A firm that rents production equipment to battery-pack builders needs a gantry laser welding machine for busbars and cell tabs. Tenants keep a unit for a few months, change packs often and treat it roughly. Between tenants it is rolled onto a lorry and set up again on an ordinary workshop floor.

The pack lies in a fixture on a table. Thin tabs must be pressed against the busbar while they are welded under shielding gas. Spatter must not reach the lens, and the tenant changes whatever protects it by hand. The operator teaches seams on a screen. The machine stands in the tenant's laser-safe cell: an opened door must stop the beam, and work starts only from outside (ISO 11553-1, EN 60204-1).

The firm supplies its standard fibre source: 1,500 W at 1,080 nm, case 400 x 600 x 140 mm, 38 kg, 230 V, 5,000 W, water-cooled, with a QBH plug. Its fibre must not be bent below a 200 mm radius. The chiller stands apart.

| Target | Value |
|---|---|
| Made each year | 100 |
| Price without source and chiller | €45,000 at most |
| Floor space, screens folded in | 1,900 x 1,700 mm at most |
| Height, head fully raised | 2,200 mm at most |
| Mass | 500 kg at most |
| Fixture and pack | 2,000 N |
| Area in which seams may lie | 750 x 500 mm at least |
| Seam height above the table | 20 to 280 mm |
| Largest single seam pattern | 90 x 90 mm at least |
| Ring seam of 10 mm | 0.2 s at most |
| Move across the area | 3 s at most |
| Force on the tab, seams up to 10 mm across | 100 N at least |
| Load on the vertical axis, head included | 20 kg |
| Supply | 230 V single phase, 7,000 W; water at 4 bar; compressed air at 6 bar |

---

**What the seams ask for**

A 10 mm ring in 0.2 s means 157 mm/s on a 5 mm radius, or 4.9 m/s² that turns five times a second. The slides with beam and head weigh about 76 kg (estimate), so they would shake the machine with 370 N. Two small mirrors therefore draw the seam while the slides stand still.

| Choice | Taken | Rejected |
|---|---|---|
| Long movement | Beam travels over a fixed table | Moving table: 204 kg of fixture and pack to brake instead of 76 kg, and 500 mm more depth |
| Drive of the beam | A screw on each side | One side: 31 kg x 8.3 m/s² at 1.12 m gives 290 N m on blocks 62 mm apart |
| Axis drive | Ball screws, 400 W servos | Linear motors: dearer, and their magnets collect steel dust |
| Frame | Welded tube cabinet | Stone bed: a slab of 1.4 x 1.1 x 0.1 m at 2,700 kg/m³ already weighs 420 kg |

**Cabinet, table and posts**

The source, computer and controls fill a cabinet 1,400 x 1,100 mm. Four castors of 200 kg carry 430 kg. Six levelling feet take over on site. On the lorry nothing yet holds the X and Y slides, whose screws can be driven back; transport locks must be added before release.

The 10 mm table lies on flats over 40 x 40 x 3 tubes. If 2,000 N rests on the two middle tubes, each bends by 1000·1016³/(48·210000·95200) = 1.1 mm with free ends, and the long rail that holds their far ends, with 650 N from each, can sag up to 2.5 mm more if the skin does not help. The sag stays constant while a fixture is mounted, so teaching absorbs it. Pans below the M6 fixture holes keep spatter off the electronics.

Four 100 mm posts carry two bearers, 150 x 25 mm. Midway between the posts, the worst side load of 480 N bends the bare bearer by 480·540³/(48·70000·195300) = 0.12 mm. Shims of 1 mm on the posts are exchanged until both bearers lie in one plane.

**Three strokes from one kit of modules**

Strokes are 870, 600 and 350 mm. Y and Z share one carriage, end blocks and section. X is wider because the head hangs from its side.

At 3,000 rpm a 10 mm lead gives 500 mm/s. The X screw is 1,048 mm long with a root of about 17 mm, so it is safe to 15.1·10⁷·17/1048² = 2,340 rpm. X therefore runs at 350 mm/s.

The need below is a stop from full speed between limit sensor and buffer, with screw inertia added as mass (34, 54 and 45 kg) and the rotors left out; they draw on the motors' peak thrust, three times the rated. Carried masses are estimates with a 15 kg head; the full 20 kg adds about 50 N to X and Y.

| Axis | Need | Drive gives | Guides |
|---|---|---|---|
| Y | (76 + 34) kg x 8.3 m/s² = 910 N | 2 x 710 N | about 130 N m from overhang and braking / 0.062 m = 2,100 N a block pair, besides 480 N of weight; a block is rated 11.4 kN |
| X | (31 + 54) kg x 10.2 m/s² = 870 N | 710 N rated, 2,130 N peak | 304 N x 0.2 m / 0.121 m = 500 N a rail; braking adds 316 N x 0.2 m / 0.086 m = 740 N a block pair |
| Z | (20 + 45) kg x 10.4 m/s² + 196 N = 870 N | 1,420 N rated, 4,260 N peak | (196 + 208) N with braking x 0.18 m / 0.062 m = 1,170 N a block pair |
| Mirrors | about 0.010 N m for the glass to reach 600°/s in 1 ms | 0.06 N m | own bearings |

Of the three axes only Z can fall, so only its motor has a brake. It must hold 196·0.005/2π = 0.16 N m.

**Light path and field**

The QBH plug enters a collimator of 100 mm focal length. A 45° dichroic mirror turns the beam into the scanner, and a camera looks through that mirror. A 254 mm F-theta lens needs 55/(2·254) rad = 6.2° at each mirror for a field of 110 x 110 mm. The mirrors have 6.3°. Scanner block and mirror cubes close up on milled faces, which keeps fume out.

**Holding the tab, sparing the glass**

A 20 mm air cylinder gives 126 N at 4 bar. It pushes between guide and nozzle, which leaves 126·(135 − 57) mm = 9.8 N m for two 12 mm rods in bushes 57 mm long. The hollow copper nozzle has a 14 mm bore. The beam is about 1.7 mm wide at its top, so rings up to 12 mm pass. For larger seams the foot unscrews, the fixture must clamp, and a gooseneck brings the gas.

An air knife blows across the beam. Above it sits a cover glass in a ring that is unscrewed by hand.

**How 100 a year are made**

| Pieces | Material | Process and what it asks |
|---|---|---|
| Frame | S235 | Sawn tube, welded; vent holes |
| Skins, doors, trays | DC01, 1.5 and 2 mm | Laser, folded; inside radius equals thickness |
| Posts, brackets, module bases, covers, carriages | 6063-T6 | Extruded; module seats are milled, holes drilled |
| Table | 6061-T6 | Laser-cut, drilled, tapped |
| Bearers, end blocks, uprights, head plates, scanner block | 6061-T6 | Milled from bar or plate |
| Lens rings, barrels | 6061-T6 | Turned, black anodised |
| Module end caps | PA12 | Sintered; no tool for 800 a year |
| Nozzle | Copper | Turned; the copper carries heat off |

Rails, screws, bearings, servos, galvanometers, optics, cylinder, drag chains, monitors and switchgear are bought.

**Cables, hoses and interlock**

Motor and sensor leads of X and Z run through the Y chain to a junction box on the beam; those of Z go on through the X chain. The Y modules stand still, so their leads need no chain. The 75 mm chain radius is more than eleven times the thickest motor lead. Fibre, water, air and gas share one sleeve over a pole.

An opened cell door breaks the laser interlock at once. The drives brake and lose torque 0.3 s later. With the key at set-up they may still move, at limited speed, for teaching. At either end of X, though, the lowered head clears the posts by only about 8 mm, a gap that can crush a hand even at that speed. In set-up the slides therefore move only while the operator holds a three-position enabling switch, wired to the safety relay. Let go or squeezed hard, it stops them as the door does. It sits in a holster beside the keyboard drawer. Reset and start sit in a remote station, which ships on the cabinet's front and must be screwed up outside the cell on site.

**Building and servicing**

1. Weld and coat the frame; fit feet, controls and table.
2. Erect posts and shim the bearers.
3. Build each module on the bench. Dowel the left Y module and set the right one parallel.
4. Mount and square the beam, then add Z and head.
5. Lay the chains, erect pole and screens, then lay the sleeve; test earthing and stops; calibrate focus and field.

Modules come off whole, so a worn axis is exchanged between tenants.

**Verdict on each target**

| Target | Result |
|---|---|
| 100 a year | Not shown: no casting or moulding tools, but the module sections need extrusion dies; machining and assembly hours are to be worked out |
| Price | Not costed; served by shared modules, screws and a tube frame; parts and labour must be priced before release |
| Floor space | About 1,710 x 1,520 mm as drawn, remote station on the front; to be checked with the larger fibre guide |
| Height | About 1,970 mm as drawn; the wider fibre loop at the head adds to it, to be checked |
| Mass | 430 kg estimated; to be weighed |
| 2,000 N on the table | Sag to be tested |
| Seam area | Met: 870 x 600 mm |
| Seam height | Met: 11 to 315 mm, where the Z module's underside limits the pack |
| Pattern | Met: 110 x 110 mm, foot removed |
| Ring in 0.2 s | Mirrors are fast enough: 157/(2·254) rad/s = 18°/s of their 600°/s; weld to be tested |
| Move | Met: 750/350 = 2.1 s, plus 0.35 s for ramps at 1 m/s² |
| Tab force | 126 N less about a tenth for friction leaves 113 N, with the 6 bar air regulated to 4 bar; not shown while the air knife draws on the same regulator. If the pressure then sags, the knife needs its own feed |
| 20 kg on Z | Thrust and guides suffice; the brake is to be tested |
| 230 V, 7,000 W | Met only while the slides stand: source, computer and both supplies draw about 5.6 kW. Four 400 W drives at full power would make it 7.2 kW, so the controller must bar welding during travel; the model doesn't show that yet |
| Water at 4 bar | To be tested |
| Glass changed by hand | Met: its ring is knurled and needs no tool |
| Door stop, outside start | Provided, with an enabling switch for teaching with the door open; to be tested to the standards |
| Fibre radius of 200 mm | **Missed**: about 70 mm over the pole's saddle, and similarly tight at the head |

The small saddle keeps the pole compact, at the fibre's expense. It must give way to a 200 mm guide, and the head end needs a wider loop, before the source runs. The sleeve also passes the Z encoder with only 2 mm to spare, and its loop hangs almost to the table behind the fixture, where it must be kept off tall packs. A snag could break the fibre or a water hose, so the sleeve needs a path held clear of encoder and packs over all three strokes.

The model that follows has neither the guide, the wider loop, the held path nor the transport locks yet, and they hold up its release.

design.py (build123d, millimetres) builds the pieces and their assembly, and ends with product, the parts list, where each made piece names the folder of its shop programs. Its other words: bodies: what moves as one, the first standing still; joins: how the copies of a body hold; joints: a tree, each at 0 in the pose drawn; stops: copies that meet at the end of a range; loops: pins that close a linkage; couples: gears, screws, belts and cables; cables: drawn only; order: each copy with the way it comes from, and how far; show: about six seconds of the product at work; carries: the load of its use; yearly: how many are made in a year; spec: the ratings, loads, sizes and flows of such a product; drives: what moves each axis; tools: tool points with their payload. Part 1 of 6:

FILE: design.py
"""Gantry galvanometer laser welder: a cabinet with a fixed table, three ball-screw axes and a two-mirror scanning head."""

import math
from collections import defaultdict
from itertools import cycle
from typing import NamedTuple

from build123d import *


UP, DOWN, RIGHT, LEFT, FAR, NEAR = (0, 0, 1), (0, 0, -1), (1, 0, 0), (-1, 0, 0), (0, 1, 0), (0, -1, 0)
ORIGIN, SIDES = (0, 0, 0), (-1, 1)


def both(half, middle=0):
    return middle - half, middle + half


def grid(xs, ys, zs):
    """Every point with one of these x, y and z."""
    xs, ys, zs = ([v] if isinstance(v, (int, float)) else v for v in (xs, ys, zs))
    return [(x, y, z) for x in xs for y in ys for z in zs]


def circle_of(diameter, angles):
    return [(diameter / 2 * math.cos(math.radians(a)), diameter / 2 * math.sin(math.radians(a))) for a in angles]


def polar(pivot, angle, out, aside=0):
    """The point that lies so far out from a pivot at an angle, and so far to the left of that line."""
    return tuple(Vector(pivot) + Vector(out, aside).rotate(Axis.Z, angle))[:2]


# ---------------------------------------------------------------- Sizes: screws and stock

PITCH = {3: 0.5, 4: 0.7, 5: 0.8, 6: 1, 8: 1.25, 16: 2}
TAP_DRILL = {3: 2.5, 4: 3.3, 5: 4.2, 6: 5, 8: 6.8, 16: 14}
CLEAR = {3: 3.4, 4: 4.5, 5: 5.5, 6: 6.6, 8: 9}
COUNTERBORE = {3: 6.5, 4: 7.5, 5: 9, 6: 11, 8: 14}
CAP_HEAD = {3: (5.5, 2.5), 4: (7, 3), 5: (8.5, 4), 6: (10, 5), 8: (13, 6)}  # ISO 4762: head, key
BUTTON_HEAD = {3: (5.7, 2), 4: (7.6, 2.5), 5: (9.5, 3), 6: (10.5, 4)}  # ISO 7380: head, key
DIAGONALS, QUARTERS = (45, 135, 225, 315), (0, 90, 180, 270)
LEAD_IN = 0.5
DOWEL, DOWEL_L, DOWEL_SLIP, DOWEL_CLOSE = 5, 12, 5.1, 5.02  # the close fit is reamed, for the optics
CLINCH = {3: (4.2, 6.3, 1.5), 4: (5.4, 7.9, 2)}  # self-clinching nuts: hole, body, height
RIVET_NUT_D, RIVET_NUT_HEAD, RIVET_NUT_L = 7, 10, 12
SHEET, THIN_SHEET = 2, 1.5  # each is bent at an inside radius of its thickness

# ---------------------------------------------------------------- Sizes: cabinet (doors at y = 0, operator beyond y = DEPTH)

WIDTH, DEPTH = 1400, 1100
CABINET_Z = (110, 725)
TABLE_T = 10
TABLE_TOP = CABINET_Z[1] + TABLE_T
TUBE, TUBE_WALL, TUBE_R = 40, 3, 5  # welded frame
BAR_W, BAR_T, BAR_L = 30, 10, 1090  # flats that carry the table
LEG_X, LEG_Y = WIDTH / 2 - SHEET - TUBE / 2, both(DEPTH / 2 - SHEET - TUBE / 2, DEPTH / 2)
LEG_L = CABINET_Z[1] - BAR_T - CABINET_Z[0]
LONG_RAIL_L, CROSS_RAIL_L = 2 * LEG_X - TUBE, LEG_Y[1] - LEG_Y[0] - TUBE
LOW_RAIL_Z, TOP_RAIL_Z = CABINET_Z[0] + TUBE / 2, CABINET_Z[1] - BAR_T - TUBE / 2
LOW_CROSS_X = (-LEG_X, -460, -75, 460, LEG_X)
TOP_CROSS_X = (-LEG_X, -560, -240, 240, 560, LEG_X)
FLOOR_Z = CABINET_Z[0] + TUBE + SHEET
FLOOR_HALF, FLOOR_Y = 675, (34, 1075)
STRUT_L = TOP_RAIL_Z - TUBE / 2 - FLOOR_Z
SKIN_RETURN, SIDE_GAP, SIDE_SCREWS = 30, 1, (-450, -150, 150, 450)  # the sides unscrew
TABLE_SCREW_Y = (40, 380, 760, 1060)
FIXTURE_X, FIXTURE_Y = range(-400, 401, 100), range(400, 1001, 100)  # M6 grid
ROOF_Y, ROOF_Z, ROOF_RIM = (FIXTURE_Y[0] - 40, FIXTURE_Y[-1] + 40), 702, 18  # pans that catch what falls through the grid
GROMMETS, GROMMET_D = ((-620, 250), (620, 250), (-620, 850)), 50  # behind the posts
GLAND_AT, GLAND_BORE, GLAND_SCREWS = (286, 68), 36, 54
FOOT_PLATE_X, FOOT_PLATE_Y, FOOT_PLATE_T = (437, 687), (10, 215), 10
MIDDLE_PLATE_W, MIDDLE_PLATE_Y = 100, (10, 290)
FOOT_AT, MIDDLE_FOOT_AT = (649, 175), (-40, 250)
CASTOR_AT, CASTOR_HOLES, CASTOR_TRAIL, WHEEL_D = (500, 50), (31, 28), 22, 75
CASTOR_H = CABINET_Z[0] - FOOT_PLATE_T
DOORWAY_HALF, DOORWAY_Z = 452, (160, 675)
DOOR_X, DOOR_Z, DOOR_T = (1.5, 450), (161.6, 673), 18
HINGE_X, HINGE_Y, DOOR_SWING, PIVOT_BUSH_D, PIVOT_BUSH_L = 437, 12, 100, 9, 10
SILL_L, MULLION_W, MULLION_T, MULLION_Y = 940, 50, 5, DOOR_T + SHEET
DOOR_STRIP_W, DOOR_STRIP_Z = 16, (185, 650)  # on the left door, trapped behind the locked right one
CATCH_X, CATCH_Z, CATCH_SCREWS = both(17), 560, 36
LATCH_AT, LATCH_CUT, LATCH_SPINDLE = (47, 427), (21, 74), 20
LATCH_GRIP = MULLION_Y + MULLION_T + 1  # the tongue passes the mullion with 1 to spare
FRAME_EARTH, DOOR_EARTH, SIDE_EARTH, TABLE_EARTH = (-100, 200), (390, 11), (200, 200), (-620, 130)
SERVICE_AT, SERVICE_SIZE, SERVICE_DEPTH = (-581, 348), (118, 318), 20
SERVICE_SCREWS = grid(both(51), (-151, 0, 151), 0)
GAS_PORTS, MAINS_PORT = ((-28.5, 81), (28.5, 81)), (0, -99)
SERVICE_EARTH = (-31, -96)
LARGE_PLUGS, SMALL_PLUGS = ((-28.5, 44), (28.5, 44), (0, -51)), ((0, -4),)
UNION_D, UNION_L, MAINS_GLAND_D, LARGE_PLUG_D, SMALL_PLUG_D = 14, 20, 20, 20, 16
BREAKER_AT, BREAKER_WINDOW, BREAKER_SCREWS = (-581, 619), (82, 55), (29, 36)
BREAKER_BRACKET, BREAKER_LIP, BREAKER_WIRE_Y = (144, 100, 78), 20, 56  # wide, high, deep
BREAKER_PLATE_H, BREAKER_PLATE_SCREWS = 60, (59, 20)
PORT_X, HEAD_PORT_Z, SOURCE_PORT_Z = 576, (478, 420), (353, 276)
PORT_D, PORT_BORE, PORT_SCREWS, PORT_FLANGE_T = 20, 15, 46, 5
HOSE_D, HOSE_END_L, HOSE_END_Y = 26, 32, 19
WATER_SOCKET_Y, WATER_SOCKET_L = 9, {"Flow switch": 51, "Water adapter": 32}  # each lands on its union's nut
WATER_SEAL_T, WATER_SEAL_GAP = 1.5, 1.2
TAG_HOLES = grid(573, 0, (500, 448, 381, 303))
FAN_AT, FAN_W, FAN_T, FAN_SCREWS, VENT_W, VENT_PITCH = (600, 560), 120, 25, 105, 6, 12  # y, z in each side
FILTER_W, FILTER_HOLDER_T, FILTER_MAT_T = 122, 5, 5  # the fans blow in through mats, and the air leaves at the front
FRONT_VENT_X, FRONT_VENT_Z, FRONT_VENT_L, FRONT_VENTS = both(260), 290, 160, 16
BUTTON_X = {"Stop button": -610, "Key switch": -500, "Emission lamp": -450, "Guard socket": -350, "Station socket": -300, "Enabling socket": 300}
BUTTON_Z, BUTTON_HOLE, CONTACT_DEPTH, STATION_PLUG_L = 635, 22.3, 47, 55
STATION_AT, STATION, STATION_WALL = (-500, 500), (220, 70, 70), 3  # the remote station as shipped; on site it is screwed outside the cell
STATION_BUTTONS = {"Stop button": -75, "Reset button": -25, "Start button": 25, "Emission lamp": 75}
STATION_SCREWS, STATION_LID_SCREWS, STATION_GLAND = grid(both(118), both(24), 0), grid(both(103), both(28), 0), (132, 0, 13)
HOLSTER_AT, HOLSTER_SCREWS, HOLSTER_H, GRIP, GRIP_Y = (380, 540), 68, 25, (40, 36, 120), 21.5  # the enabling switch, held while teaching
HANGER_X, HANGER_Y, HANGER_Z = TOP_CROSS_X[3] - TUBE / 2, (780, 1050), (620, 700)  # keyboard drawer
RUNNER_Y, RUNNER_Z, RUNNER_T, RUNNER_SCREWS, DRAWER_TRAVEL = 930, 643, 13, 180, 200
DRAWER = (2 * (HANGER_X - SHEET - RUNNER_T), 300, 42)

# ---------------------------------------------------------------- Sizes: what the cabinet holds

PANEL_X, PANEL_Y, PANEL_Z, PANEL_LIP = (-650, -50), 330, (170, 660), 15
PANEL_SCREWS = grid(TOP_CROSS_X[1:3], PANEL_Y, (195, 480, 645))
DIN_X, DIN_Z, DIN_L, DIN_SCREWS, DIN_H = -350, 345, 570, (-275, 30, 275), 7.5  # EN 60715, 35 x 7.5
SHORT_DIN_L, SHORT_DIN_SCREWS = 100, both(43)
DUCT_Z, DUCT_L, DUCT_W, DUCT_SLOT_PITCH, DUCT_SCREWS = 440, 570, 60, 10, both(250)
WIRE_Y = PANEL_Y - 30
DIN_UNITS = {  # x of each, wide, high, deep
    "Terminal row": ((-580,), 60, 60, 48),
    "Contactor": ((-520, -470), 45, 78, 86),
    "Drive breaker": ((-410,), 36, 82, 72),
    "Laser breaker": ((-370,), 36, 82, 72),
    "Control breaker": ((-330,), 36, 82, 72),
    "Safety relay": ((-280,), 45, 100, 114),
    "Logic supply": ((-220,), 63, 110, 114),
    "Scanner supply": ((-150,), 55, 110, 114),
}
SHELF_Z, SHELF_H, SHELF_SCREWS = 560, 140, 156
SHELF_UNITS = {  # x of each, wide, deep
    "Mains filter": ((-600,), 56, 60),
    "Motion controller": ((-520,), 50, 120),
    "Servo drive": ((-450, -390, -330, -270), 40, 150),  # Z, X, left Y, right Y
}
BOARD_AT, BOARD, BOARD_LIFT = (-135, 550), (130, 90, 1.6), 6
BOARD_HOLES = grid((-60, 0, 60), both(40), 0)
BOARD_TERMINALS = {"supply": -45, "stop": -29, "brake": -13, "presser": 11, "knife": 24, "gas": 37, "laser": 50}  # along its lower edge
BOARD_HEADERS = {"left sensors": -51, "beam sensors": -29, "right sensors": -7, "control": 21, "left fan": 46, "right fan": 55}
BOARD_EDGE, BOARD_HEADER_Y, BOARD_TERMINAL_Z = BOARD_AT[1] - BOARD[1] / 2 + 4, 30, BOARD_LIFT + 6
VALVE_X, VALVE_Z, VALVE_SCREWS = (-480, -340, -200), 235, 16  # presser, air knife, shielding gas
REGULATOR_X, REGULATOR_SCREWS, EARTH_AT = -610, 52, (-90, 235)
SOURCE_AT, SOURCE = (220, 680), (400, 600, 140)
COMPUTER_AT, COMPUTER = (-380, 640), (300, 260, 110)
CASE_EAR, SOCKET_L = 10, 20
SOURCE_SOCKETS = {"power": (-160, 40, 24), "control": (-160, 100, 18), "interlock": (-110, 100, 14), "fibre": (66, 100, 22), "outlet": (160, 100, 20), "inlet": (160, 40, 20)}
COMPUTER_SOCKETS = {"power": (-110, 30, 16), "network": (100, 30, 14), "video": (-110, 80, 16), "viewer": (-50, 80, 14), "camera": (100, 80, 14), "keyboard": (40, 80, 12)}

# ---------------------------------------------------------------- Sizes: posts and bearers

POST, POST_H, POST_X, POST_Y, SLOT_PITCH = 100, 354, 620, (130, 670), 50
SHIM_T = 1  # on each post; exchanged for a thinner or thicker one until both bearers lie in one plane
SLOT_W, SLOT_LIP, SLOT_DEEP = 10.2, 4.5, 13.5  # slot 10 for M8 slot nuts
BRACKET_L, BRACKET_T = 88, 8
LARGE_BRACKET, SMALL_BRACKET = (78, 66), (48, 37)  # leg, screw from the corner
BEARER_W, BEARER_L, BEARER_T, BEARER_X = 150, 965, 25, 660
BEARER_TIES = {-1: grid(-620, 920, 0), 1: grid(722, (330, 560, 790, 920), 0)}
POST_TOP = TABLE_TOP + POST_H + SHIM_T
BEARER_TOP = POST_TOP + BEARER_T

# ---------------------------------------------------------------- Sizes: linear modules (x along the screw, z from the base's underside)

CAP_T, CAP_H, WALL_T, WALL_H, WING_W, MODULE_H = 10, 75, 6.5, 51, 17, 78
BED_Z, SEAT_Z, LEDGE_Z, SCREW_Z, DECK_Z, PLATE_Z, COVER_Z, COVER_T = 8, 14, 17, 39, 42, 62, 71, 3
RAIL_W, RAIL_PITCH, RAIL_SINK, BLOCK_HOLES, BLOCK_INSET = 15, 60, 5.3, 26, 32  # profile rail 15
IDLE_T, THRUST_T, MOTOR_PLATE_T, SHOULDER_Z = 15, 20, 14, 56  # end blocks
THRUST_FOOT, THRUST_SCREW_X, THRUST_SINK, THRUST_SLOT = 36, (8, 28), 7, 52  # the thrust block stands on four screws and two dowels
BUFFER_L, LIMIT_TRIP, BUFFER_Z, NUT_NOTCH = 7, 1, 50, 16  # the limit sensors trip 1 beyond the stroke
THRUST_D, THRUST_W, IDLE_D, IDLE_W = 28, 16, 26, 8  # a pair of 7001 and one 6000
THRUST_LIP, IDLE_INSET = 4.5, 4  # the pair stands 0.5 proud, so that the retainer clamps its outer rings
JOURNAL_D, JOURNAL_L, STUB_D, STUB_L = 12, 32, 10, 14
RETAINER_T, RETAINER_PCD, SPACER_L, COUPLING_FROM, MOTOR_FROM = 5, 38, 8, 37, 84
COUPLING_SCREWS = grid(11, 4, (6, 26))
MOTOR_W, MOTOR_PILOT, MOTOR_PCD, MOTOR_SHAFT, MOTOR_FLANGE_T = 60, 50, 70, 14, 8  # 400 W servo
MOTOR_TORQUE, SCREW_EFFICIENCY = 1.27, 0.89
MOTOR_L, BRAKE_MOTOR_L, ENCODER_L, PLUG_H = 50, 78, 42, 12
POWER_PLUG_FROM, ENCODER_PLUG_FROM, ENCODER_PLUG_Y = 14, 30, 13  # from the seam between case and encoder
COVER_SCREWS, SENSOR_SPOT, SENSOR_L, LEAD_HOLE_FROM, LEAD_HOLE_Z = both(16), 9, 28, 50, 24
TIE_Z, PROFILE_STOCK = 42, 0.5


class Size(NamedTuple):
    half: float  # half the base's width
    lift: float  # what the hollow floor of the wide base adds to each height
    carriage: float
    screw: float
    nut: tuple  # DIN 69051: body, flange, flats, bolt circle, bolt

    rail = property(lambda s: s.half - 24.5)
    ledge = property(lambda s: s.rail + RAIL_W / 2)
    wing = property(lambda s: s.half - 9)
    mount = property(lambda s: s.half - 11.5)
    block_screw = property(lambda s: s.rail - 2)
    sensor = property(lambda s: s.nut[1] / 2 - 5.5)
    axis = property(lambda s: SCREW_Z + s.lift)
    blocks = property(lambda s: both(s.carriage / 2 - BLOCK_INSET))
    cap_screws = property(lambda s: [(k * y, z) for k in SIDES for y, z in ((s.half - 3.5, 40 + s.lift), (s.half - 20.5, 10))])
    nut_screws = property(lambda s: circle_of(s.nut[3], (0, 180, *DIAGONALS)))
    block_screws = property(lambda s: grid([x + d for x in s.blocks for d in both(BLOCK_HOLES / 2)], [y + d for y in both(s.rail) for d in both(BLOCK_HOLES / 2)], 0))


class Module(NamedTuple):
    size: Size
    length: float
    stroke: float
    lead: float
    idle: float  # where the idle block begins
    pose: float  # how far the carriage stands from the idle end of its stroke
    overrun: float  # room to brake from full speed, between the stroke's end and the buffers
    mounts: tuple
    pins: tuple  # dowels in one sole
    motor_l: float

    start = property(lambda m: m.idle + IDLE_T)
    span = property(lambda m: m.stroke + m.size.carriage + 2 * (BUFFER_L + m.overrun))
    thrust = property(lambda m: m.start + m.span)
    motor = property(lambda m: m.thrust + MOTOR_FROM)
    carriage = property(lambda m: m.start + BUFFER_L + m.overrun + m.size.carriage / 2 + m.pose)
    rail_holes = property(lambda m: [m.start + m.span / 2 + RAIL_PITCH * (k - (m.span - 16) // RAIL_PITCH / 2) for k in range(int((m.span - 16) // RAIL_PITCH) + 1)])
    block_x = property(lambda m: (m.idle + IDLE_T / 2, m.motor - MOTOR_PLATE_T / 2))
    thrust_x = property(lambda m: tuple(m.thrust + x for x in THRUST_SCREW_X))
    limit = property(lambda m: BUFFER_L + m.overrun - LIMIT_TRIP + SENSOR_SPOT)
    sensors = property(lambda m: (m.start + m.limit, m.start + m.limit + 50, m.thrust - m.limit))  # limit, home, limit


NARROW = Size(66.5, 0, 126, 16, (28, 48, 40, 38, 5))
WIDE = Size(85, 12, 150, 20, (36, 58, 44, 47, 6))
Y_MODULE = Module(NARROW, 891, 600, 10, CAP_T, 482, 16, (60, 260, 440, 750), (90, 720), MOTOR_L)
X_MODULE = Module(WIDE, 1484, 870, 10, 176, 535, 7, (42, 162, 272, 1212, 1322, 1442), (100, 1384), MOTOR_L)  # the lowered head clears the posts by 8
Z_MODULE = Module(NARROW, 635, 350, 5, CAP_T, 169, 4, (111, 160, 357, 405, 505), (135, 480), BRAKE_MOTOR_L)
X_SPARE_ROW, X_SPARE_TAPS, X_SPARE_PINS = 68, range(430, 1031, 200), (440, 641, 662, 820, 840, 1040)
X_TIES, X_CABLE_HOLE, CABLE_HOLE_D = (122, 1220), 1454, 24

# ---------------------------------------------------------------- Sizes: beam, chains and saddle

GANTRY_Y = Y_MODULE.carriage
SPACER_W, SPACER_T, BEAM_FOOT, UPRIGHT_T, UPRIGHT_H = 140, 12, (300, 130, 15), 20, 171
SPACER_Z = BEARER_TOP + MODULE_H
BEAM_FOOT_Z = SPACER_Z + SPACER_T
UPRIGHT_Z = BEAM_FOOT_Z + BEAM_FOOT[2]
BEAM_END, BEAM_Y, BEAM_Z = X_MODULE.length / 2, GANTRY_Y - 55, 1310  # the carriages stand under the weight of beam and head
UPRIGHT_X, UPRIGHT_Y = BEAM_END - BEAM_FOOT[0] / 2, BEAM_Y - UPRIGHT_T / 2
FOOT_SCREW_X, FOOT_SCREW_Y, UPRIGHT_SCREWS, UPRIGHT_DOWELS = (-60, 0, 60), (-35, 114), (-135, -40, 40, 135), both(78)
FOOT_TOE = (-7, 128)  # it carries the far row of screws out from under the beam
UPRIGHT_BAND, BAND_DEPTH = (1261, 1349), 1
LINK_PITCH, LINK_W, LINK_H, LINK_BEND, CHAIN_R, CHAIN_END_L = 46, 78, 40, 36, 75, 58  # drag chain 25 x 57
CHAIN_SEAT, CHAIN_WAY, CHAIN_SCREW_X, CHAIN_SCREW_Y, CHAIN_SCREW_Z = 20.2, (57, 26), 36, 34, 11
INNER_CHEEK, OUTER_CHEEK, CHAIN_PIN_D = (30, 35), (35.2, LINK_W / 2), 14
X_LINKS, Y_LINKS = 35, 20
TRAY_X, TRAY_W, TRAY_Z, TRAY_BACK, TRAY_LIP = (-617, 737), 90, 1268, 50, 18
TRAY_Y = BEAM_Y - UPRIGHT_T + BAND_DEPTH
TRAY_SCREW_X, TRAY_SCREW_Z = (-600, -512, 512, 612, 712), 1295
X_CHAIN_AT, X_CHAIN_REACH = (-557, TRAY_Y - 47, TRAY_Z + SHEET + CHAIN_SEAT), 564
TRAY_TONGUE, TRAY_EARTH = (40, 24), (-645, X_CHAIN_AT[1] - TRAY_Y)  # the tray is earthed inside the junction box
SHELF_W, SHELF_L, SHELF_T, SHELF_LIP, CHAIN_SHELF_Z = 141, 835, 3, 22, 1093
SHELF_GUARD_W, SHELF_GUARD_H = 110, 60  # the far end is turned up beyond the chain's sweep, and keeps the monitors out of it
SHELF_SCREW_Y, SHELF_SCREW_Z = (35, 300, 530, 780), 1106
SHELF_EARTH, ARM_EARTH = (-28, 120), (40, -80)
Y_CHAIN_AT = (-828, CHAIN_END_L, CHAIN_SHELF_Z + SHELF_T + CHAIN_SEAT)
BOX_AT, BOX, BOX_R = (-769, BEAM_Y - UPRIGHT_T, 1316), (298, 184, 112), 14
Y_CHAIN_REACH = BOX_AT[1]
BOX_LID, BOX_MOUTH = (276, 164), (248, 136)
LID_SCREWS = grid((-132, 0, 132), both(76), 0)
BOX_SCREWS, BOX_RAIL_AT = grid((42, 112), both(62), 0), (-40, 25)
BOX_BACK_T, BOX_RIM_T, BOX_EARTH = 4, 3, (-112, 0)
SADDLE_X, SADDLE_Y = BEAM_END - X_MODULE.carriage, BEAM_Y + MODULE_H + WIDE.lift
Z_PLATE_W, Z_PLATE_T, Z_PLATE_Z, Z_MODULE_Z = 154, 20, (1141, 1584), 1050
Z_SPARE_HOLES, Z_PLAIN_HOLES = grid((-48, 0, 48), 0, 1151), grid(both(24), 0, 1393)
Z_PLATE_SLOT, Z_SLOT_DEPTH = (14, 6, 1399), 3  # long, wide, z
ARM_W, ARM_L, ARM_TOP = 130, 198, 1553  # bracket for the X chain
ARM_Z = X_CHAIN_AT[2] + 2 * CHAIN_R + CHAIN_SEAT
ARM_SCREWS, ARM_GROMMET, ARM_GROMMET_D = grid(both(39), 0, 1523) + grid((-39, 0, 39), 0, 1476), (-12, -32), 30
LINE_CONNECTORS = {"Power": (4, -7, 1518), "Encoder": (-4, 6, 1548), "Sensor": (7, 5, 1487)}  # from the grommet

# ---------------------------------------------------------------- Sizes: head (origin on the middle of the Z carriage)

HEAD_AT = (SADDLE_X, SADDLE_Y + Z_PLATE_T + MODULE_H, Z_MODULE_Z + Z_MODULE.carriage)
HEAD_X, HEAD_PLATE_Z, HEAD_T, CHEEK_T = (-67, 83), (-95, 122), 12, 5
DECK_TOP, DECK_END, DECK_SCREW_X = -48, 320, (-52, -14, 24, 62)  # shelf for the optics
DECK_MID, DECK_UNDER = DECK_TOP - HEAD_T / 2, DECK_TOP - HEAD_T
CHEEK_PLATE_Z, CHEEK_DECK_Y, CHEEK_BAR_Z = (-82, 60, 105), (70, 125, 245), (-283, -203)
GOOSENECK_AT, FLOW_VALVE_AT, CHEEK_TIES = (100, -74), (52, -123), ((28, 91), (40, -96))
GOOSENECK_PATH, GAS_WAY = ((-10, 0, 0), (-58, 40, -22), (-77, 115, -86), (-58, 145, -148), (-33, 135, -188)), (0.62, -0.27, -0.73)
GAS_NOZZLE_L, COCK_W, COCK_PORT = 95, 18, (21, 15)  # the cock's ports: how far out, how high
HOSE_HOLE, HOSE_HOLE_D = (55, 52), 30
ENTRY_X, EXIT_X, MIRROR_Y, BEAM_H = -17, 15, 184, 35  # beam path
SCAN_BLOCK_X, SCAN_BLOCK_Y, SCAN_BLOCK_H = (-47, 53), (144, 244), 85
CHAMBER_X, CHAMBER_Y, CHAMBER_H, CHAMBER_R = (-39, 45), (156, 212), 65, 10
SCAN_BLOCK_SCREWS = grid((-40, 46), (150, 237), 0)
SCAN_BLOCK_DOWELS = grid((-25, 46), 223, 0)
APERTURE = 25
GALVO_D, GALVO_NOSE, GALVO_FLANGE_T, GALVO_SCREWS, GALVO_SHAFT, GALVO_FLAT, GALVO_L = 38, 19, 6, 48, 6, 2.5, 56
CLIP_D, CLIP_L, CLIP_GAP, CLIP_BORE_L, CLIP_SCREW_Z, MIRROR_GRIP, MIRROR_T = 14, 16, 2, 9.5, 4.5, 4, 3
MIRROR_W, MIRROR_SWING = 34, 6.3  # a 20 mm beam over the lens's field of 110 x 110
MIRROR_SET = round(MIRROR_T / math.sqrt(2), 1)  # each axis lies behind the beam, so that the mirror's face meets it
FIRST_AXIS_Y, SECOND_AXIS_X = MIRROR_Y + MIRROR_SET, EXIT_X + MIRROR_SET
GALLERY_X, GALLERY_Y, GALLERY_H, GALLERY_D = (22, 41), 209, 75, 9  # cooling water, M10 x 1 ports
DRIVER_AT, DRIVER_SCREWS, DRIVER_H = (29, 194), 80, 55
FIBRE_PLUG_TOP, FIBRE_WATER_Z, CAMERA_TOP, FITTING_L = 190, (85, 120), 55, 19
FIBRE_END, SOCKET_NUT_T = 13.5, 4  # the socket is screwed until the fibre's end lies in the lens's focus, and locked
FILTER_T, FOCUS_MOUNT_H = 3.5, 10  # before the camera
LAMPS, LAMP_L = grid(both(40, EXIT_X), MIRROR_Y + 70, DECK_UNDER), 20  # they light the work for the camera
HOOD_X, HOOD_Y, HOOD_H, END_PLATE_T = (-55, 71), (136, 318), 160, 8
END_PLATE_SCREW_X, HOOD_SCREW_H, SCANNER_SOCKET = (-32, 58), (50, 135), (29, 125)
END_PLATE_Y = (HOOD_Y[0] + END_PLATE_T / 2, HOOD_Y[1] - END_PLATE_T / 2)
CUBE, CUBE_H, CUBE_BORE, CUBE_BORE_L = 60, 70, 46, 48
CUBE_SCREWS, CUBE_DOWELS, CUBE_LID_DOWELS = ((-22, -22), (12, 22)), ((-22, 22), (12, -22)), grid(both(22), -23, 0)
CUBE_Y = (HOOD_Y[0] - CUBE / 2, HOOD_Y[0] - 3 * CUBE / 2)  # laser, camera
CUBE_SLIDE = 1  # their dowels run in slots along the beam, so that the cubes close up to the scanner
CUBE_LID, CUBE_LID_T, CUBE_LID_SCREWS, SPIGOT_L, FOLD_MIRROR = 56, 8, 23, 3, (38, 4, 40)
MIRROR_SEAT_L, SIGHT_D = 47, 22  # the seat bears the mirror's back; the camera looks through its hole
FOLD_MIRROR_AT = Rot(0, 0, -45) * Pos(0, -FOLD_MIRROR[1] / 2)  # its coated face lies on the beam's axis
BARREL_H, BARREL_FLANGE_T, BARREL_SPIGOT, BARREL_PCD, BARREL_THREAD, LENS_SEAT_Z, FILTER_SEAT_Z = 90, 6, 34, 48, 27, 12, 77
LENS_THREAD, LENS_RING_D, LENS_RING_T, LENS_RING_PCD, LENS_WAY = 85, 112, 14, 99, 72  # F-theta lens M85 x 1
FIELD_LENS_L, GLASS_THREAD, GLASS_D, GLASS_T, GLASS_WAY = 54, 100, 96, 3, 88
GASKET_T, GASKET_GAP, GLASS_THREAD_L = 2, 1.6, 8  # the ring lands on the lens with the gasket squeezed by a fifth
GLASS_RING_TOP = GLASS_T + GASKET_GAP + GLASS_THREAD_L
FIBRE_Z = DECK_TOP + CUBE_H + BARREL_H + SOCKET_NUT_T
MAST_X, MAST_Y, MAST_Z, MAST_SCREW_Z = (24, 54), (HEAD_T, HEAD_T + 20), (60, FIBRE_Z + FIBRE_PLUG_TOP + 20), (75, 108)  # it carries the sleeve's end
MAST_TOP_SCREWS, SLEEVE_ARM_T = grid(both(8, sum(MAST_X) / 2), sum(MAST_Y) / 2, 0), 8
SLOT_BAR_W, SLOT_BAR_Y, SLOT_BAR_Z, SLOT_OFF, SLOT_L = 18, (65, 75), (-333, -150), 3, 22
SLOT_BAR_X = (HEAD_X[0] + SLOT_BAR_W / 2, HEAD_X[1] - SLOT_BAR_W / 2)
PRESSER_SCREW_Z, PRESSER_T, PRESSER_Y = (-312, -222), 10, 49
PRESSER_FACE = SLOT_BAR_Y[1] + PRESSER_T
GUIDE_BLOCK_W, GUIDE_BLOCK_Z, GUIDE_BLOCK_H, GUIDE_BAND, GUIDE_STEP = 98, -341, 48, 22, 4
GUIDE_SCREW_X, GUIDE_SCREW_H, GUIDE_SINK, GUIDE_SPARE_X, GUIDE_SPARE_H = both(15), 34, 10, both(27), (34, 43)
GUIDE_GROOVE_X, GUIDE_GROOVE, GUIDE_DIMPLES = (-36, -3, 3, 36), (3, 1.5, 26), (both(42), 26)  # grooves: wide, deep, lower end
ROD_PITCH, ROD_D, BUSH_D, BUSH_L, BUSH_PROUD = 68, 12, 21, 57, 4  # long ball bushes, which run free under the nozzle's overhang
YOKE, YOKE_TOP, ROD_SEAT, ROD_SINK, PRESSER_STROKE = (88, 40, 20), -366, 10, 4.5, 20
ROD_L, ROD_STOP_T = 89, 1.2  # a washer on each rod keeps the yoke in its guide when the foot is off
CYLINDER_W, CYLINDER_L, CYLINDER_SCREWS, CYLINDER_PORT_Z = 35.5, 57, 22, (8, 49)  # ISO 21287
CYLINDER_Y, CYLINDER_Z, CYLINDER_BRACKET_H = 106, -340, 22  # it pushes between the guide and the nozzle
CYLINDER_GROOVE_Y, SWITCH_Z = 5, (15, 37)  # the reed switch answers when the work has pushed the nozzle back by 8
TUBE_HOLE_X, TUBE_HOLE_Z, TUBE_HOLE_D = both(42, EXIT_X), -284, 10
TUBE_BEND = 18  # radius of the 6 mm tubes' close bends
TOE_W, TOE_T, TOE_SCREWS, NOZZLE_THREAD, NOZZLE_L = 35, 14, grid(both(11), both(12), 0), 24, 8
KNIFE_Z, KNIFE, KNIFE_CHAMBER_L, KNIFE_SCREWS, KNIFE_JETS = -245, (120, 14, 24), 80, 106, range(-32, 33, 8)
KNIFE_CHAMBER, NOZZLE_BORE, NOZZLE_NECK, NOZZLE_NECK_L = 8, 14, 20, 6
NOZZLE_JET_D, NOZZLE_VENT = 2.5, (3, 1)  # gas enters the bore from the neck, and sweeps the pool on its way to the rim's notches
TOE_TIP, GAS_INLET_FROM, GAS_GALLERY_D, GAS_GALLERY_Z = 18, 20, 5, 5
TOE_TOP, PRESSER_SPARE = YOKE_TOP - YOKE[2], 5  # the nozzle meets the work with this much stroke left
FOCUS_Z = TOE_TOP - TOE_T - NOZZLE_L + PRESSER_SPARE

# ---------------------------------------------------------------- Sizes: cable pole and monitors

POLE_AT, POLE_D, POLE_WALL, POLE_TOP = (412, -237), 32, 3, 1528
POLE_ARM_W, POLE_ARM_T, POLE_ARM_Y, POLE_ARM_SCREWS = 70, 10, (-272, 84), grid(both(22), (20, 66), 0)
POLE_FOOT, POLE_FOOT_T, POLE_FOOT_SCREWS = 60, 6, grid(both(22), both(22), 0)
POLE_Z = TABLE_TOP + POLE_ARM_T + POLE_FOOT_T
POLE_CLAMP_Z, STEM_D, STEM_WALL, STEM_L = (1517, 1365), 25, 2, 400
SADDLE_Z, SADDLE_R, SADDLE_W, SADDLE_TURN = 1509, 74, 44, 36
ARCH_TOP, ARCH_HALF, ARCH_R, ARCH_SLOPE, ARCH_LEG = 25, 27, 20, 65, 72
STEM_PLAY = (POLE_D - STEM_D) / 2 - POLE_WALL
CABLE_SADDLE = Pos(POLE_AT) * Rot(0, 0, SADDLE_TURN) * Pos(0, STEM_PLAY, SADDLE_Z)
BUNDLE_D = 34
MONITOR_AT, MONITOR_TURN, MONITOR_BACK, VIEWER_RISE, VESA = (-813, 930, 960), -50, 45, 228, 75
VIDEO_X, VIDEO_Y, VIDEO_DROP, VIDEO_PLUG_L = (45, -65), -30, 72, 45
FERRITE_AT, FERRITE_WAY, FERRITE_L = (-874, 846, 801), (0.93, 0.33, 0.16), 24
VESA_PLATE_W, VESA_PLATE_Z, VESA_PLATE_T, VESA_SLOT, CLEVIS_T = 96, (-50, 278), 6, 18, 3
SWING_Z, SWING_T, SWING_W, SWING_BAR_T, SWING_BAR_L = 949, 30, 30, 24, 145
SWING_RANGES = ([-3, 29], [-3, 110], [-25, 6])  # shoulder, elbow, wrist: their stops keep the monitors 25 clear of the moving junction box
SWING_CLEAR = {"monitor elbow": 50}  # opened so far, shoulder and wrist reach their stops without meeting the chain shelf
STOP_PIN_R, STOP_PIN_ANGLE, HEEL_R = 22, 20, 27  # a dowel beside each end of the bars meets the heels
BACK_HEEL_W = 16  # the lug's screw and washer pass beside it
LUG_SCREWS = grid(-POST_X - POST / 2, both(SLOT_PITCH / 2, POST_Y[1]), SWING_Z + SWING_T / 2)
SWING_ROOT, SWING_KNEE, CLEVIS_REACH, CLEVIS_L, LUG_T = (-700, POST_Y[1]), (-908, 790), 25, 37, 8
SWING_ELBOW = (SWING_ROOT[0] - SWING_BAR_L, SWING_ROOT[1])
MONITOR = Pos(MONITOR_AT) * Rot(0, 0, MONITOR_TURN)
SWING_WRIST = tuple((MONITOR * Pos(0, -MONITOR_BACK - VESA_PLATE_T - CLEVIS_REACH)).position)[:2]


# ---------------------------------------------------------------- Features


def at(point, way=UP, x=None):
    """A place whose z runs along way."""
    return Plane(origin=point, x_dir=x or (FAR if abs(way[0]) == 1 else RIGHT), z_dir=way).location


def moved(points, x=0, y=0, z=0):
    return [(p[0] + x, p[1] + y, (p[2] if len(p) > 2 else 0) + z) for p in points]


def outline(corners, plane=Plane.XY):
    """A face through corners (u, v) or (u, v, radius)."""
    edges, ends = [], []
    for before, corner, after in zip([corners[-1], *corners], corners, [*corners[1:], corners[0]]):
        here = Vector(corner[:2])
        if len(corner) == 2:
            ends.append((here, here))
            continue
        back, ahead = ((Vector(p[:2]) - here).normalized() for p in (before, after))
        half = math.acos(back.dot(ahead)) / 2
        ends.append((here + back * corner[2] / math.tan(half), here + ahead * corner[2] / math.tan(half)))
        edges.append(Edge.make_three_point_arc(ends[-1][0], here + (back + ahead).normalized() * corner[2] * (1 / math.sin(half) - 1), ends[-1][1]))
    edges += [Edge.make_line(a[1], b[0]) for a, b in zip(ends, [*ends[1:], ends[0]]) if (a[1] - b[0]).length > 1e-6]
    return plane * Face(Wire.combine(edges)[0])


def rectangle(u, v, radius=0):
    return [(a, b, radius) if radius else (a, b) for a, b in ((u[0], v[0]), (u[1], v[0]), (u[1], v[1]), (u[0], v[1]))]


def symmetric(half):
    return [*half, *[(-c[0], *c[1:]) for c in reversed(half)]]


def prism(corners, axis, span, mode=Mode.ADD):
    """Extrudes corners along an axis: (y, z) along X, (x, z) along Y, (x, y) along Z."""
    plane, way = {"X": (Plane.YZ.offset(span[0]), RIGHT), "Y": (Plane.XZ.offset(-span[0]), FAR), "Z": (Plane.XY.offset(span[0]), UP)}[axis]
    extrude(outline(corners, plane), amount=span[1] - span[0], dir=way, mode=mode)


def turned(corners, mode=Mode.ADD):
    """Revolves corners (diameter, z) about z."""
    revolve(outline([(c[0] / 2, *c[1:]) for c in corners], Plane.XZ), Axis.Z, mode=mode)


def slab(x, y, z, mode=Mode.ADD):
    with Locations(tuple(sum(span) / 2 for span in (x, y, z))):
        Box(*(abs(span[1] - span[0]) for span in (x, y, z)), mode=mode)


def bosses(points, way, diameter, length, mode=Mode.ADD):
    with Locations(*[at(p, way) for p in points]):
        Cylinder(diameter / 2, length, align=(Align.CENTER, Align.CENTER, Align.MIN), mode=mode)


def drilled(points, way, diameter, depth):
    bosses(points, way, diameter, depth, Mode.SUBTRACT)


def coned(points, way, wide, narrow, depth, below=0):
    with Locations(*[at(p, way) * Pos(0, 0, below) for p in points]):
        Cone(wide / 2, narrow / 2, depth, align=(Align.CENTER, Align.CENTER, Align.MIN), mode=Mode.SUBTRACT)


def blind(points, way, diameter, depth):
    """A hole that ends in the drill's point."""
    drilled(points, way, diameter, depth)
    coned(points, way, diameter, 0, 0.3 * diameter, depth)


def tapped(points, way, size, depth):
    drilled(points, way, size, depth)
    blind(points, way, TAP_DRILL[size], depth + 2 * PITCH[size])


def counterbored(points, way, size, sink, depth):
    drilled(points, way, COUNTERBORE[size], sink)
    drilled(points, way, CLEAR[size], depth)


def countersunk(points, way, size, depth):
    drilled(points, way, CLEAR[size], depth)
    coned(points, way, 2.24 * size, size, 0.62 * size)


def seat(points, way, diameter, depth):
    """A bore for a fit, with its lead-in."""
    drilled(points, way, diameter, depth)
    coned(points, way, diameter + 2 * LEAD_IN, diameter, LEAD_IN)


def dowelled(points, way):
    """Reamed holes that take half a dowel."""
    seat(points, way, DOWEL, DOWEL_L / 2)
    blind(points, way, DOWEL - 0.2, DOWEL_L / 2 + 1)


def dowel_pockets(points, way):
    """Blind holes that slip over a dowel's other half and keep it captive."""
    blind(points, way, DOWEL_SLIP, DOWEL_L / 2 + 1)


def folded(line, thickness, radius=None):
    """The section of a sheet whose outside follows line and turns left at each corner."""
    radius, points = radius or thickness, [Vector(p) for p in line]
    normals = [Vector(UP).cross((b - a).normalized()) for a, b in zip(points, points[1:])]
    inner = [tuple(p + (a + b) * thickness / (1 + a.dot(b)))[:2] for p, a, b in zip(points, [normals[0], *normals], [*normals, normals[-1]])]
    return [line[0], *[(*p, radius + thickness) for p in line[1:-1]], line[-1], inner[-1], *[(*p, radius) for p in inner[-2:0:-1]], inner[0]]


def channel(across, floor, rim, thickness):
    line = [(across[0], rim), (across[0], floor), (across[1], floor), (across[1], rim)]
    return folded(line if rim > floor else line[::-1], thickness)


def pan(x, y, depth, thickness):
    """A sheet on z = 0 with its four edges folded up and its corners relieved."""
    relief = 2 * thickness + 0.5
    prism(channel(x, 0, depth, thickness), "Y", (y[0] + relief, y[1] - relief))
    prism(channel(y, 0, depth, thickness), "X", (x[0] + relief, x[1] - relief))


# ---------------------------------------------------------------- Made pieces: cabinet


def frame_tube(length, holes=((0, 0),), size=CLEAR[3]):
    """Square tube along z; the holes in its near wall are a vent for welding, or take rivet nuts or bushes."""
    mouths = [(x, -TUBE / 2, z) for x, z in holes]
    with BuildPart() as tube:
        with BuildSketch():
            RectangleRounded(TUBE, TUBE, TUBE_R)
            RectangleRounded(TUBE - 2 * TUBE_WALL, TUBE - 2 * TUBE_WALL, TUBE_R - TUBE_WALL, mode=Mode.SUBTRACT)
        extrude(amount=length / 2, both=True)
        drilled(mouths, FAR, size, TUBE_WALL + 1)
        if size == RIVET_NUT_D:
            coned(mouths, FAR, RIVET_NUT_HEAD, size, (RIVET_NUT_HEAD - size) / 2)
    return tube.part


def make_frame_leg():
    return frame_tube(LEG_L)


def make_long_rail():
    return frame_tube(LONG_RAIL_L)


def make_door_rail():
    return frame_tube(LONG_RAIL_L, [(HINGE_Y - LEG_Y[0], z) for z in both(HINGE_X)], PIVOT_BUSH_D)


def make_pivot_bush():
    with BuildPart() as bush:
        turned([(5, 0), (PIVOT_BUSH_D - 0.1, 0), (PIVOT_BUSH_D - 0.1, PIVOT_BUSH_L - LEAD_IN), (PIVOT_BUSH_D - 1, PIVOT_BUSH_L), (5, PIVOT_BUSH_L)])
    return bush.part


def make_cross_rail():
    return frame_tube(CROSS_RAIL_L)


def make_side_rail():
    return frame_tube(CROSS_RAIL_L, [(0, z) for z in SIDE_SCREWS], RIVET_NUT_D)


def make_panel_strut():
    return frame_tube(STRUT_L, [(0, p[2] - FLOOR_Z - STRUT_L / 2) for p in PANEL_SCREWS[:3]], RIVET_NUT_D)


def make_table_bar():  # tapped after welding, through one jig for all six
    with BuildPart() as bar:
        slab(both(BAR_W / 2), both(BAR_L / 2, DEPTH / 2), (-BAR_T, 0))
        drilled(grid(0, TABLE_SCREW_Y, 0), DOWN, 6, BAR_T)
    return bar.part


def roof_pan(left, right):
    """It lies between two cross rails."""
    with BuildPart() as roof:
        pan(both((right - left - TUBE) / 2), ROOF_Y, ROOF_RIM, THIN_SHEET)
    return roof.part


def make_roof_pan():
    return roof_pan(*TOP_CROSS_X[1:3])


def make_middle_roof_pan():
    return roof_pan(*TOP_CROSS_X[2:4])


def make_door_sill():
    with BuildPart() as sill:
        slab(both(SILL_L / 2), (SHEET, SHEET + BAR_W), (-BAR_T, 0))
        drilled(grid(both(HINGE_X), HINGE_Y, 0), DOWN, 5, BAR_T)
    return sill.part


def make_mullion():
    with BuildPart() as bar:
        slab(both(MULLION_W / 2), (0, MULLION_T), DOORWAY_Z)
        drilled(grid(CATCH_X, 0, both(CATCH_SCREWS / 2, CATCH_Z)), FAR, 4, MULLION_T)
    return bar.part


def castor_bolts(x, y, z):
    return grid(both(CASTOR_HOLES[0], x), both(CASTOR_HOLES[1], y), z)


def make_foot_plate():
    with BuildPart() as plate:
        prism(rectangle(FOOT_PLATE_X, FOOT_PLATE_Y, 3), "Z", both(FOOT_PLATE_T / 2))
        drilled([(*FOOT_AT, FOOT_PLATE_T / 2)], DOWN, 16, FOOT_PLATE_T)
        drilled(castor_bolts(*CASTOR_AT, FOOT_PLATE_T / 2), DOWN, 8, FOOT_PLATE_T)
    return plate.part


def make_middle_foot_plate():
    with BuildPart() as plate:
        prism(rectangle(both(MIDDLE_PLATE_W / 2), MIDDLE_PLATE_Y, 3), "Z", both(FOOT_PLATE_T / 2))
        drilled([(0, MIDDLE_FOOT_AT[1], FOOT_PLATE_T / 2)], DOWN, 16, FOOT_PLATE_T)
    return plate.part


def case_screws(middle, size, z):
    return grid(both(size[0] / 2 + CASE_EAR, middle[0]), both(size[1] / 2 - 3 * CASE_EAR, middle[1]), z)


def floor_screws(z):
    return case_screws(SOURCE_AT, SOURCE, z) + case_screws(COMPUTER_AT, COMPUTER, z)


def make_cabinet_floor():
    leg, near, far = LEG_X - TUBE / 2 - 5, LEG_Y[0] + TUBE / 2 + 5, LEG_Y[1] - TUBE / 2 - 5
    with BuildPart() as floor:
        prism(symmetric([(leg, FLOOR_Y[0]), (leg, near, 2), (FLOOR_HALF, near), (FLOOR_HALF, far), (leg, far, 2), (leg, FLOOR_Y[1])]), "Z", (-SHEET, 0))
        drilled(floor_screws(0), DOWN, CLINCH[4][0], SHEET)
        drilled(moved([FRAME_EARTH]), DOWN, 6, SHEET)
    return floor.part


def breaker_screws(x, y, z):
    return grid(both(BREAKER_SCREWS[0], x), y, both(BREAKER_SCREWS[1], z))


def make_rear_skin():
    with BuildPart() as skin:
        prism(channel(both(WIDTH / 2), 0, SKIN_RETURN, SHEET), "Z", CABINET_Z)
        slab(both(DOORWAY_HALF), (0, SHEET), DOORWAY_Z, Mode.SUBTRACT)
        for (x, z), (wide, high) in ((SERVICE_AT, SERVICE_SIZE), (BREAKER_AT, BREAKER_WINDOW)):
            slab(both(wide / 2, x), (0, SHEET), both(high / 2, z), Mode.SUBTRACT)
        drilled(breaker_screws(BREAKER_AT[0], 0, BREAKER_AT[1]), FAR, CLEAR[4], SHEET)
        drilled(grid(PORT_X, 0, HEAD_PORT_Z), FAR, UNION_D + 0.4, SHEET)
        drilled(grid(PORT_X, 0, SOURCE_PORT_Z), FAR, PORT_D + 1, SHEET)
        drilled(grid(both(PORT_SCREWS / 2, PORT_X), 0, SOURCE_PORT_Z), FAR, CLEAR[5], SHEET)
        drilled(TAG_HOLES, FAR, CLEAR[3], SHEET)
    return skin.part


def station_screws(y):
    return [(STATION_AT[0] + u, y, STATION_AT[1] + v) for u, v, _ in STATION_SCREWS]


def holster_screws(y):
    return grid(both(HOLSTER_SCREWS / 2, HOLSTER_AT[0]), y, HOLSTER_AT[1] + HOLSTER_H / 2)


def make_front_skin():
    with BuildPart() as skin:
        prism(channel(both(WIDTH / 2), 0, -SKIN_RETURN, SHEET), "Z", CABINET_Z)
        slab(both(HANGER_X), (-SHEET, 0), both(DRAWER[2] / 2 + 3, RUNNER_Z), Mode.SUBTRACT)
        drilled(grid(BUTTON_X.values(), 0, BUTTON_Z), NEAR, BUTTON_HOLE, SHEET)
        drilled(station_screws(0) + holster_screws(0), NEAR, CLINCH[4][0], SHEET)
        with BuildSketch(Plane.XZ):
            with Locations(*[(x, FRONT_VENT_Z) for x in FRONT_VENT_X]), GridLocations(2 * VENT_PITCH, 1, FRONT_VENTS, 1):
                SlotOverall(FRONT_VENT_L, VENT_W, rotation=90)
        extrude(amount=SHEET, mode=Mode.SUBTRACT)
    return skin.part


def fan_screws(x):
    return grid(x, both(FAN_SCREWS / 2, FAN_AT[0]), both(FAN_SCREWS / 2, FAN_AT[1]))


def side_screws(x):
    return moved(grid(x, SIDE_SCREWS, (LOW_RAIL_Z, TOP_RAIL_Z)), y=DEPTH / 2)


def make_side_panel():
    with BuildPart() as skin:
        slab(both(SHEET / 2), both(DEPTH / 2 - SKIN_RETURN - SIDE_GAP, DEPTH / 2), (CABINET_Z[0], CABINET_Z[1] - SIDE_GAP))
        drilled(side_screws(-SHEET / 2), RIGHT, CLEAR[5], SHEET)
        drilled(fan_screws(-SHEET / 2), RIGHT, CLEAR[4], SHEET)
        drilled([(-SHEET / 2, *SIDE_EARTH)], RIGHT, 4, SHEET)
        with BuildSketch(Plane.YZ):
            with Locations(FAN_AT), GridLocations(1, VENT_PITCH, 1, 9):
                SlotOverall(88, VENT_W)
        extrude(amount=SHEET, both=True, mode=Mode.SUBTRACT)
    return skin.part

def make_service_recess():
    with BuildPart() as recess:
        pan(both(SERVICE_SIZE[0] / 2 + SHEET), both(SERVICE_SIZE[1] / 2 + SHEET), SERVICE_DEPTH, SHEET)
        prism(rectangle(both(SERVICE_SIZE[0] / 2 - 15), both(SERVICE_SIZE[1] / 2 - 20), 4), "Z", (0, SHEET), Mode.SUBTRACT)
        drilled(SERVICE_SCREWS, UP, CLINCH[4][0], SHEET)
    return recess.part


def make_service_panel():
    with BuildPart() as panel:
        with BuildSketch():
            RectangleRounded(SERVICE_SIZE[0] - 2 * SHEET, SERVICE_SIZE[1] - 2 * SHEET, 2)
            for ports, hole in ((GAS_PORTS, UNION_D + 0.4), (LARGE_PLUGS, LARGE_PLUG_D), (SMALL_PLUGS, SMALL_PLUG_D), ([MAINS_PORT], MAINS_GLAND_D + 0.4), (SERVICE_SCREWS, CLEAR[4]), ([SERVICE_EARTH], 4)):
                with Locations(*ports):
                    Circle(hole / 2, mode=Mode.SUBTRACT)
        extrude(amount=THIN_SHEET)
    return panel.part


def breaker_plate_screws(y):
    return grid(both(BREAKER_PLATE_SCREWS[0]), y, both(BREAKER_PLATE_SCREWS[1]))


def make_breaker_bracket():  # open above and below, for the wires
    wide, high, deep = BREAKER_BRACKET
    lip = wide / 2 - BREAKER_LIP
    with BuildPart() as bracket:
        prism(folded([(-lip, deep), (-wide / 2, deep), (-wide / 2, 0), (wide / 2, 0), (wide / 2, deep), (lip, deep)], SHEET), "Z", both(high / 2))
        slab(both(BREAKER_WINDOW[0] / 2), (0, SHEET), both(BREAKER_WINDOW[1] / 2), Mode.SUBTRACT)
        drilled(breaker_screws(*ORIGIN) + breaker_plate_screws(deep - SHEET), FAR, CLINCH[4][0], SHEET)
    return bracket.part


def make_breaker_plate():  # it comes out backward with the breaker on it, for wiring
    with BuildPart() as plate:
        prism(rectangle(both(BREAKER_BRACKET[0] / 2), both(BREAKER_PLATE_H / 2), 3), "Y", (0, SHEET))
        drilled(breaker_plate_screws(0), FAR, CLEAR[4], SHEET)
        drilled(grid(SHORT_DIN_SCREWS, 0, 0), FAR, CLINCH[4][0], SHEET)
    return plate.part


def door(latched):
    """A pan that lies on its face; x runs from the middle of the doorway to the hinge, y upward."""
    side = -1 if latched else 1
    with BuildPart() as leaf:
        pan(sorted(side * x for x in DOOR_X), DOOR_Z, DOOR_T, SHEET)
        drilled([(side * HINGE_X, DOOR_Z[0], HINGE_Y)], FAR, 6.3, DOOR_Z[1] - DOOR_Z[0])
        drilled([(side * DOOR_EARTH[0], DOOR_Z[0], DOOR_EARTH[1])], FAR, 4, SHEET)
        if latched:
            slab(both(LATCH_CUT[0] / 2, -LATCH_AT[0]), both(LATCH_CUT[1] / 2, LATCH_AT[1]), (0, SHEET), Mode.SUBTRACT)
    return leaf.part


def make_left_door():
    return door(latched=False)


def make_right_door():
    return door(latched=True)


def make_door_strip():
    with BuildPart() as strip:
        prism(rectangle(both(DOOR_STRIP_W / 2), DOOR_STRIP_Z, 2), "Y", (0, SHEET))
    return strip.part


def make_water_nipple():
    tail = [(PORT_D, 12), (PORT_D - 1.6, 15), (PORT_D - 1.6, 30), (PORT_D, 33), (PORT_D, 36), (PORT_D - 2, 40)]  # for 19 mm hose
    with BuildPart() as nipple:
        turned([*[(d, -z) for d, z in reversed(tail)], *tail, (PORT_BORE, 40), (PORT_BORE, -40)])
    return nipple.part


def make_water_flange():
    with BuildPart() as flange:
        with BuildSketch():
            SlotOverall(PORT_SCREWS + 18, PORT_D + 14)
            Circle(PORT_D / 2 + 0.1, mode=Mode.SUBTRACT)
        extrude(amount=PORT_FLANGE_T)
        drilled(grid(both(PORT_SCREWS / 2), 0, 0), UP, 5, PORT_FLANGE_T)
    return flange.part


def runner_screws(x):
    return grid(x, both(RUNNER_SCREWS / 2, RUNNER_Y), RUNNER_Z)


def make_drawer_hanger():
    with BuildPart() as hanger:
        prism(rectangle(HANGER_Y, HANGER_Z, 3), "X", both(SHEET / 2))
        drilled(runner_screws(-SHEET / 2), RIGHT, CLEAR[4], SHEET)
    return hanger.part


def make_drawer_tray():
    with BuildPart() as tray:
        pan(both(DRAWER[0] / 2), (-DRAWER[1], 0), DRAWER[2], THIN_SHEET)
        drilled(moved(runner_screws(-DRAWER[0] / 2), 0, -DEPTH, DRAWER[2] / 2 - RUNNER_Z), RIGHT, CLEAR[4], DRAWER[0])
    return tray.part


def make_drawer_front():  # with a lip to pull by
    with BuildPart() as front:
        prism(folded([(0, 32), (0, -32), (16, -32)], THIN_SHEET), "X", both(HANGER_X + 10))
    return front.part


def shelf_screws(xs, y):
    return grid(xs, y, both(SHELF_SCREWS / 2, SHELF_Z))


def board_screws(y):
    return [(BOARD_AT[0] + u, y, BOARD_AT[1] + v) for u, v, _ in BOARD_HOLES]


def gear_screws(y):
    """The M4 screws of rail, duct, drives and regulator."""
    rows = moved(grid(DIN_SCREWS, y, DIN_Z) + grid(DUCT_SCREWS, y, DUCT_Z), DIN_X)
    return rows + shelf_screws([x for unit in SHELF_UNITS.values() for x in unit[0]], y) + grid(REGULATOR_X, y, both(REGULATOR_SCREWS / 2, VALVE_Z))


def valve_screws(y):
    return grid([x + d for x in VALVE_X for d in both(VALVE_SCREWS / 2)], y, VALVE_Z)


def make_mounting_plate():
    with BuildPart() as plate:
        prism(folded([(-PANEL_LIP, PANEL_Z[0]), (SHEET, PANEL_Z[0]), (SHEET, PANEL_Z[1]), (-PANEL_LIP, PANEL_Z[1])], SHEET), "X", PANEL_X)
        drilled(moved(PANEL_SCREWS, y=-PANEL_Y), FAR, CLEAR[5], SHEET)
        drilled(gear_screws(0), FAR, CLINCH[4][0], SHEET)
        drilled(valve_screws(0) + board_screws(0), FAR, CLINCH[3][0], SHEET)
        drilled([(EARTH_AT[0], 0, EARTH_AT[1])], FAR, 6, SHEET)
    return plate.part


def make_interface_board():
    with BuildPart() as board:
        slab(both(BOARD[0] / 2), both(BOARD[1] / 2), (0, BOARD[2]))
        drilled(BOARD_HOLES, UP, 3.2, BOARD[2])
    return board.part


def brackets(side):
    """Each corner bracket of one side: its size, its corner, and the ways of its lying and its standing leg."""
    x, inward, outward = side * POST_X, (-side, 0, 0), (side, 0, 0)
    faces = [(POST_Y[0], NEAR), (POST_Y[1], NEAR), (POST_Y[1], FAR)]
    rows = [(LARGE_BRACKET, y, out, UP) for y, out in [*faces, (POST_Y[0], inward)]] + [(LARGE_BRACKET, y, out, DOWN) for y, out in faces] + [(SMALL_BRACKET, POST_Y[0], outward, DOWN)]
    return [(size, Vector(x, y, TABLE_TOP if up == UP else POST_TOP) + Vector(out) * POST / 2, out, up) for size, y, out, up in rows]


def bracket_screws(size, corner, leg, other):
    return [tuple(corner + Vector(leg) * size[1] + Vector(leg).cross(Vector(other)) * d) for d in both(SLOT_PITCH / 2)]


def make_table():
    with BuildPart() as table:
        prism(rectangle(both(WIDTH / 2), (0, DEPTH), 2 * SHEET), "Z", (-TABLE_T, 0))
        drilled(grid(FIXTURE_X, FIXTURE_Y, 0) + moved(POLE_ARM_SCREWS, POLE_AT[0]), DOWN, 6, TABLE_T)
        drilled([(*p[:2], 0) for side in SIDES for row in brackets(side) if row[3] == UP for p in bracket_screws(*row)], DOWN, 8, TABLE_T)
        countersunk(grid(TOP_CROSS_X, TABLE_SCREW_Y, 0), DOWN, 6, TABLE_T)
        drilled(moved([TABLE_EARTH]), DOWN, 4, TABLE_T)
        drilled(moved(GROMMETS), DOWN, GROMMET_D, TABLE_T)
        drilled(moved([GLAND_AT]), DOWN, GLAND_BORE, TABLE_T)
        drilled(grid(both(GLAND_SCREWS / 2, GLAND_AT[0]), GLAND_AT[1], 0), DOWN, 5, TABLE_T)
    return table.part


# ---------------------------------------------------------------- Made pieces: posts and bearers


def quartered(corners):
    """The corners, and the same turned by one, two and three quarters."""
    return [[(c * p[0] - s * p[1], s * p[0] + c * p[1], *p[2:]) for p in corners] for c, s in ((1, 0), (0, 1), (-1, 0), (0, -1))]


def post_section():
    face = POST / 2
    slot = [(SLOT_W / 2, face, 0.5), (SLOT_W / 2, face - SLOT_LIP, 0.5), (10, face - SLOT_LIP, 0.5), (10, face - 9, 1), (6, face - SLOT_DEEP, 1)]
    side = [(face, face, 3), *[(c[0] + x, *c[1:]) for x in both(-SLOT_PITCH / 2) for c in symmetric(slot)]]
    voids = [rectangle(both(18), both(18), 4), *quartered(symmetric([(16, 22, 2), (16, 33, 2), (11, 39, 2), (11, 46, 2)])), *quartered(rectangle((39, 46), (39, 46), 1.5))]
    return [c for quarter in quartered(side) for c in quarter], voids


def post_cores(x, y, z):
    return grid(both(SLOT_PITCH / 2, x), both(SLOT_PITCH / 2, y), z)


def extruded(section, axis, span):
    prism(section[0], axis, span)
    for void in section[1]:
        prism(void, axis, span, Mode.SUBTRACT)


def make_post():
    with BuildPart() as post:
        extruded(post_section(), "Z", (0, POST_H))
        drilled(post_cores(*ORIGIN), UP, TAP_DRILL[8], POST_H)
        drilled(post_cores(0, 0, POST_H), DOWN, 8, 18)
    return post.part


def make_post_shim():
    with BuildPart() as shim:
        prism(rectangle(both(POST / 2 - 1), both(POST / 2 - 1), 3), "Z", (0, SHIM_T))
        drilled(post_cores(*ORIGIN), UP, CLEAR[8], SHIM_T)
    return shim.part
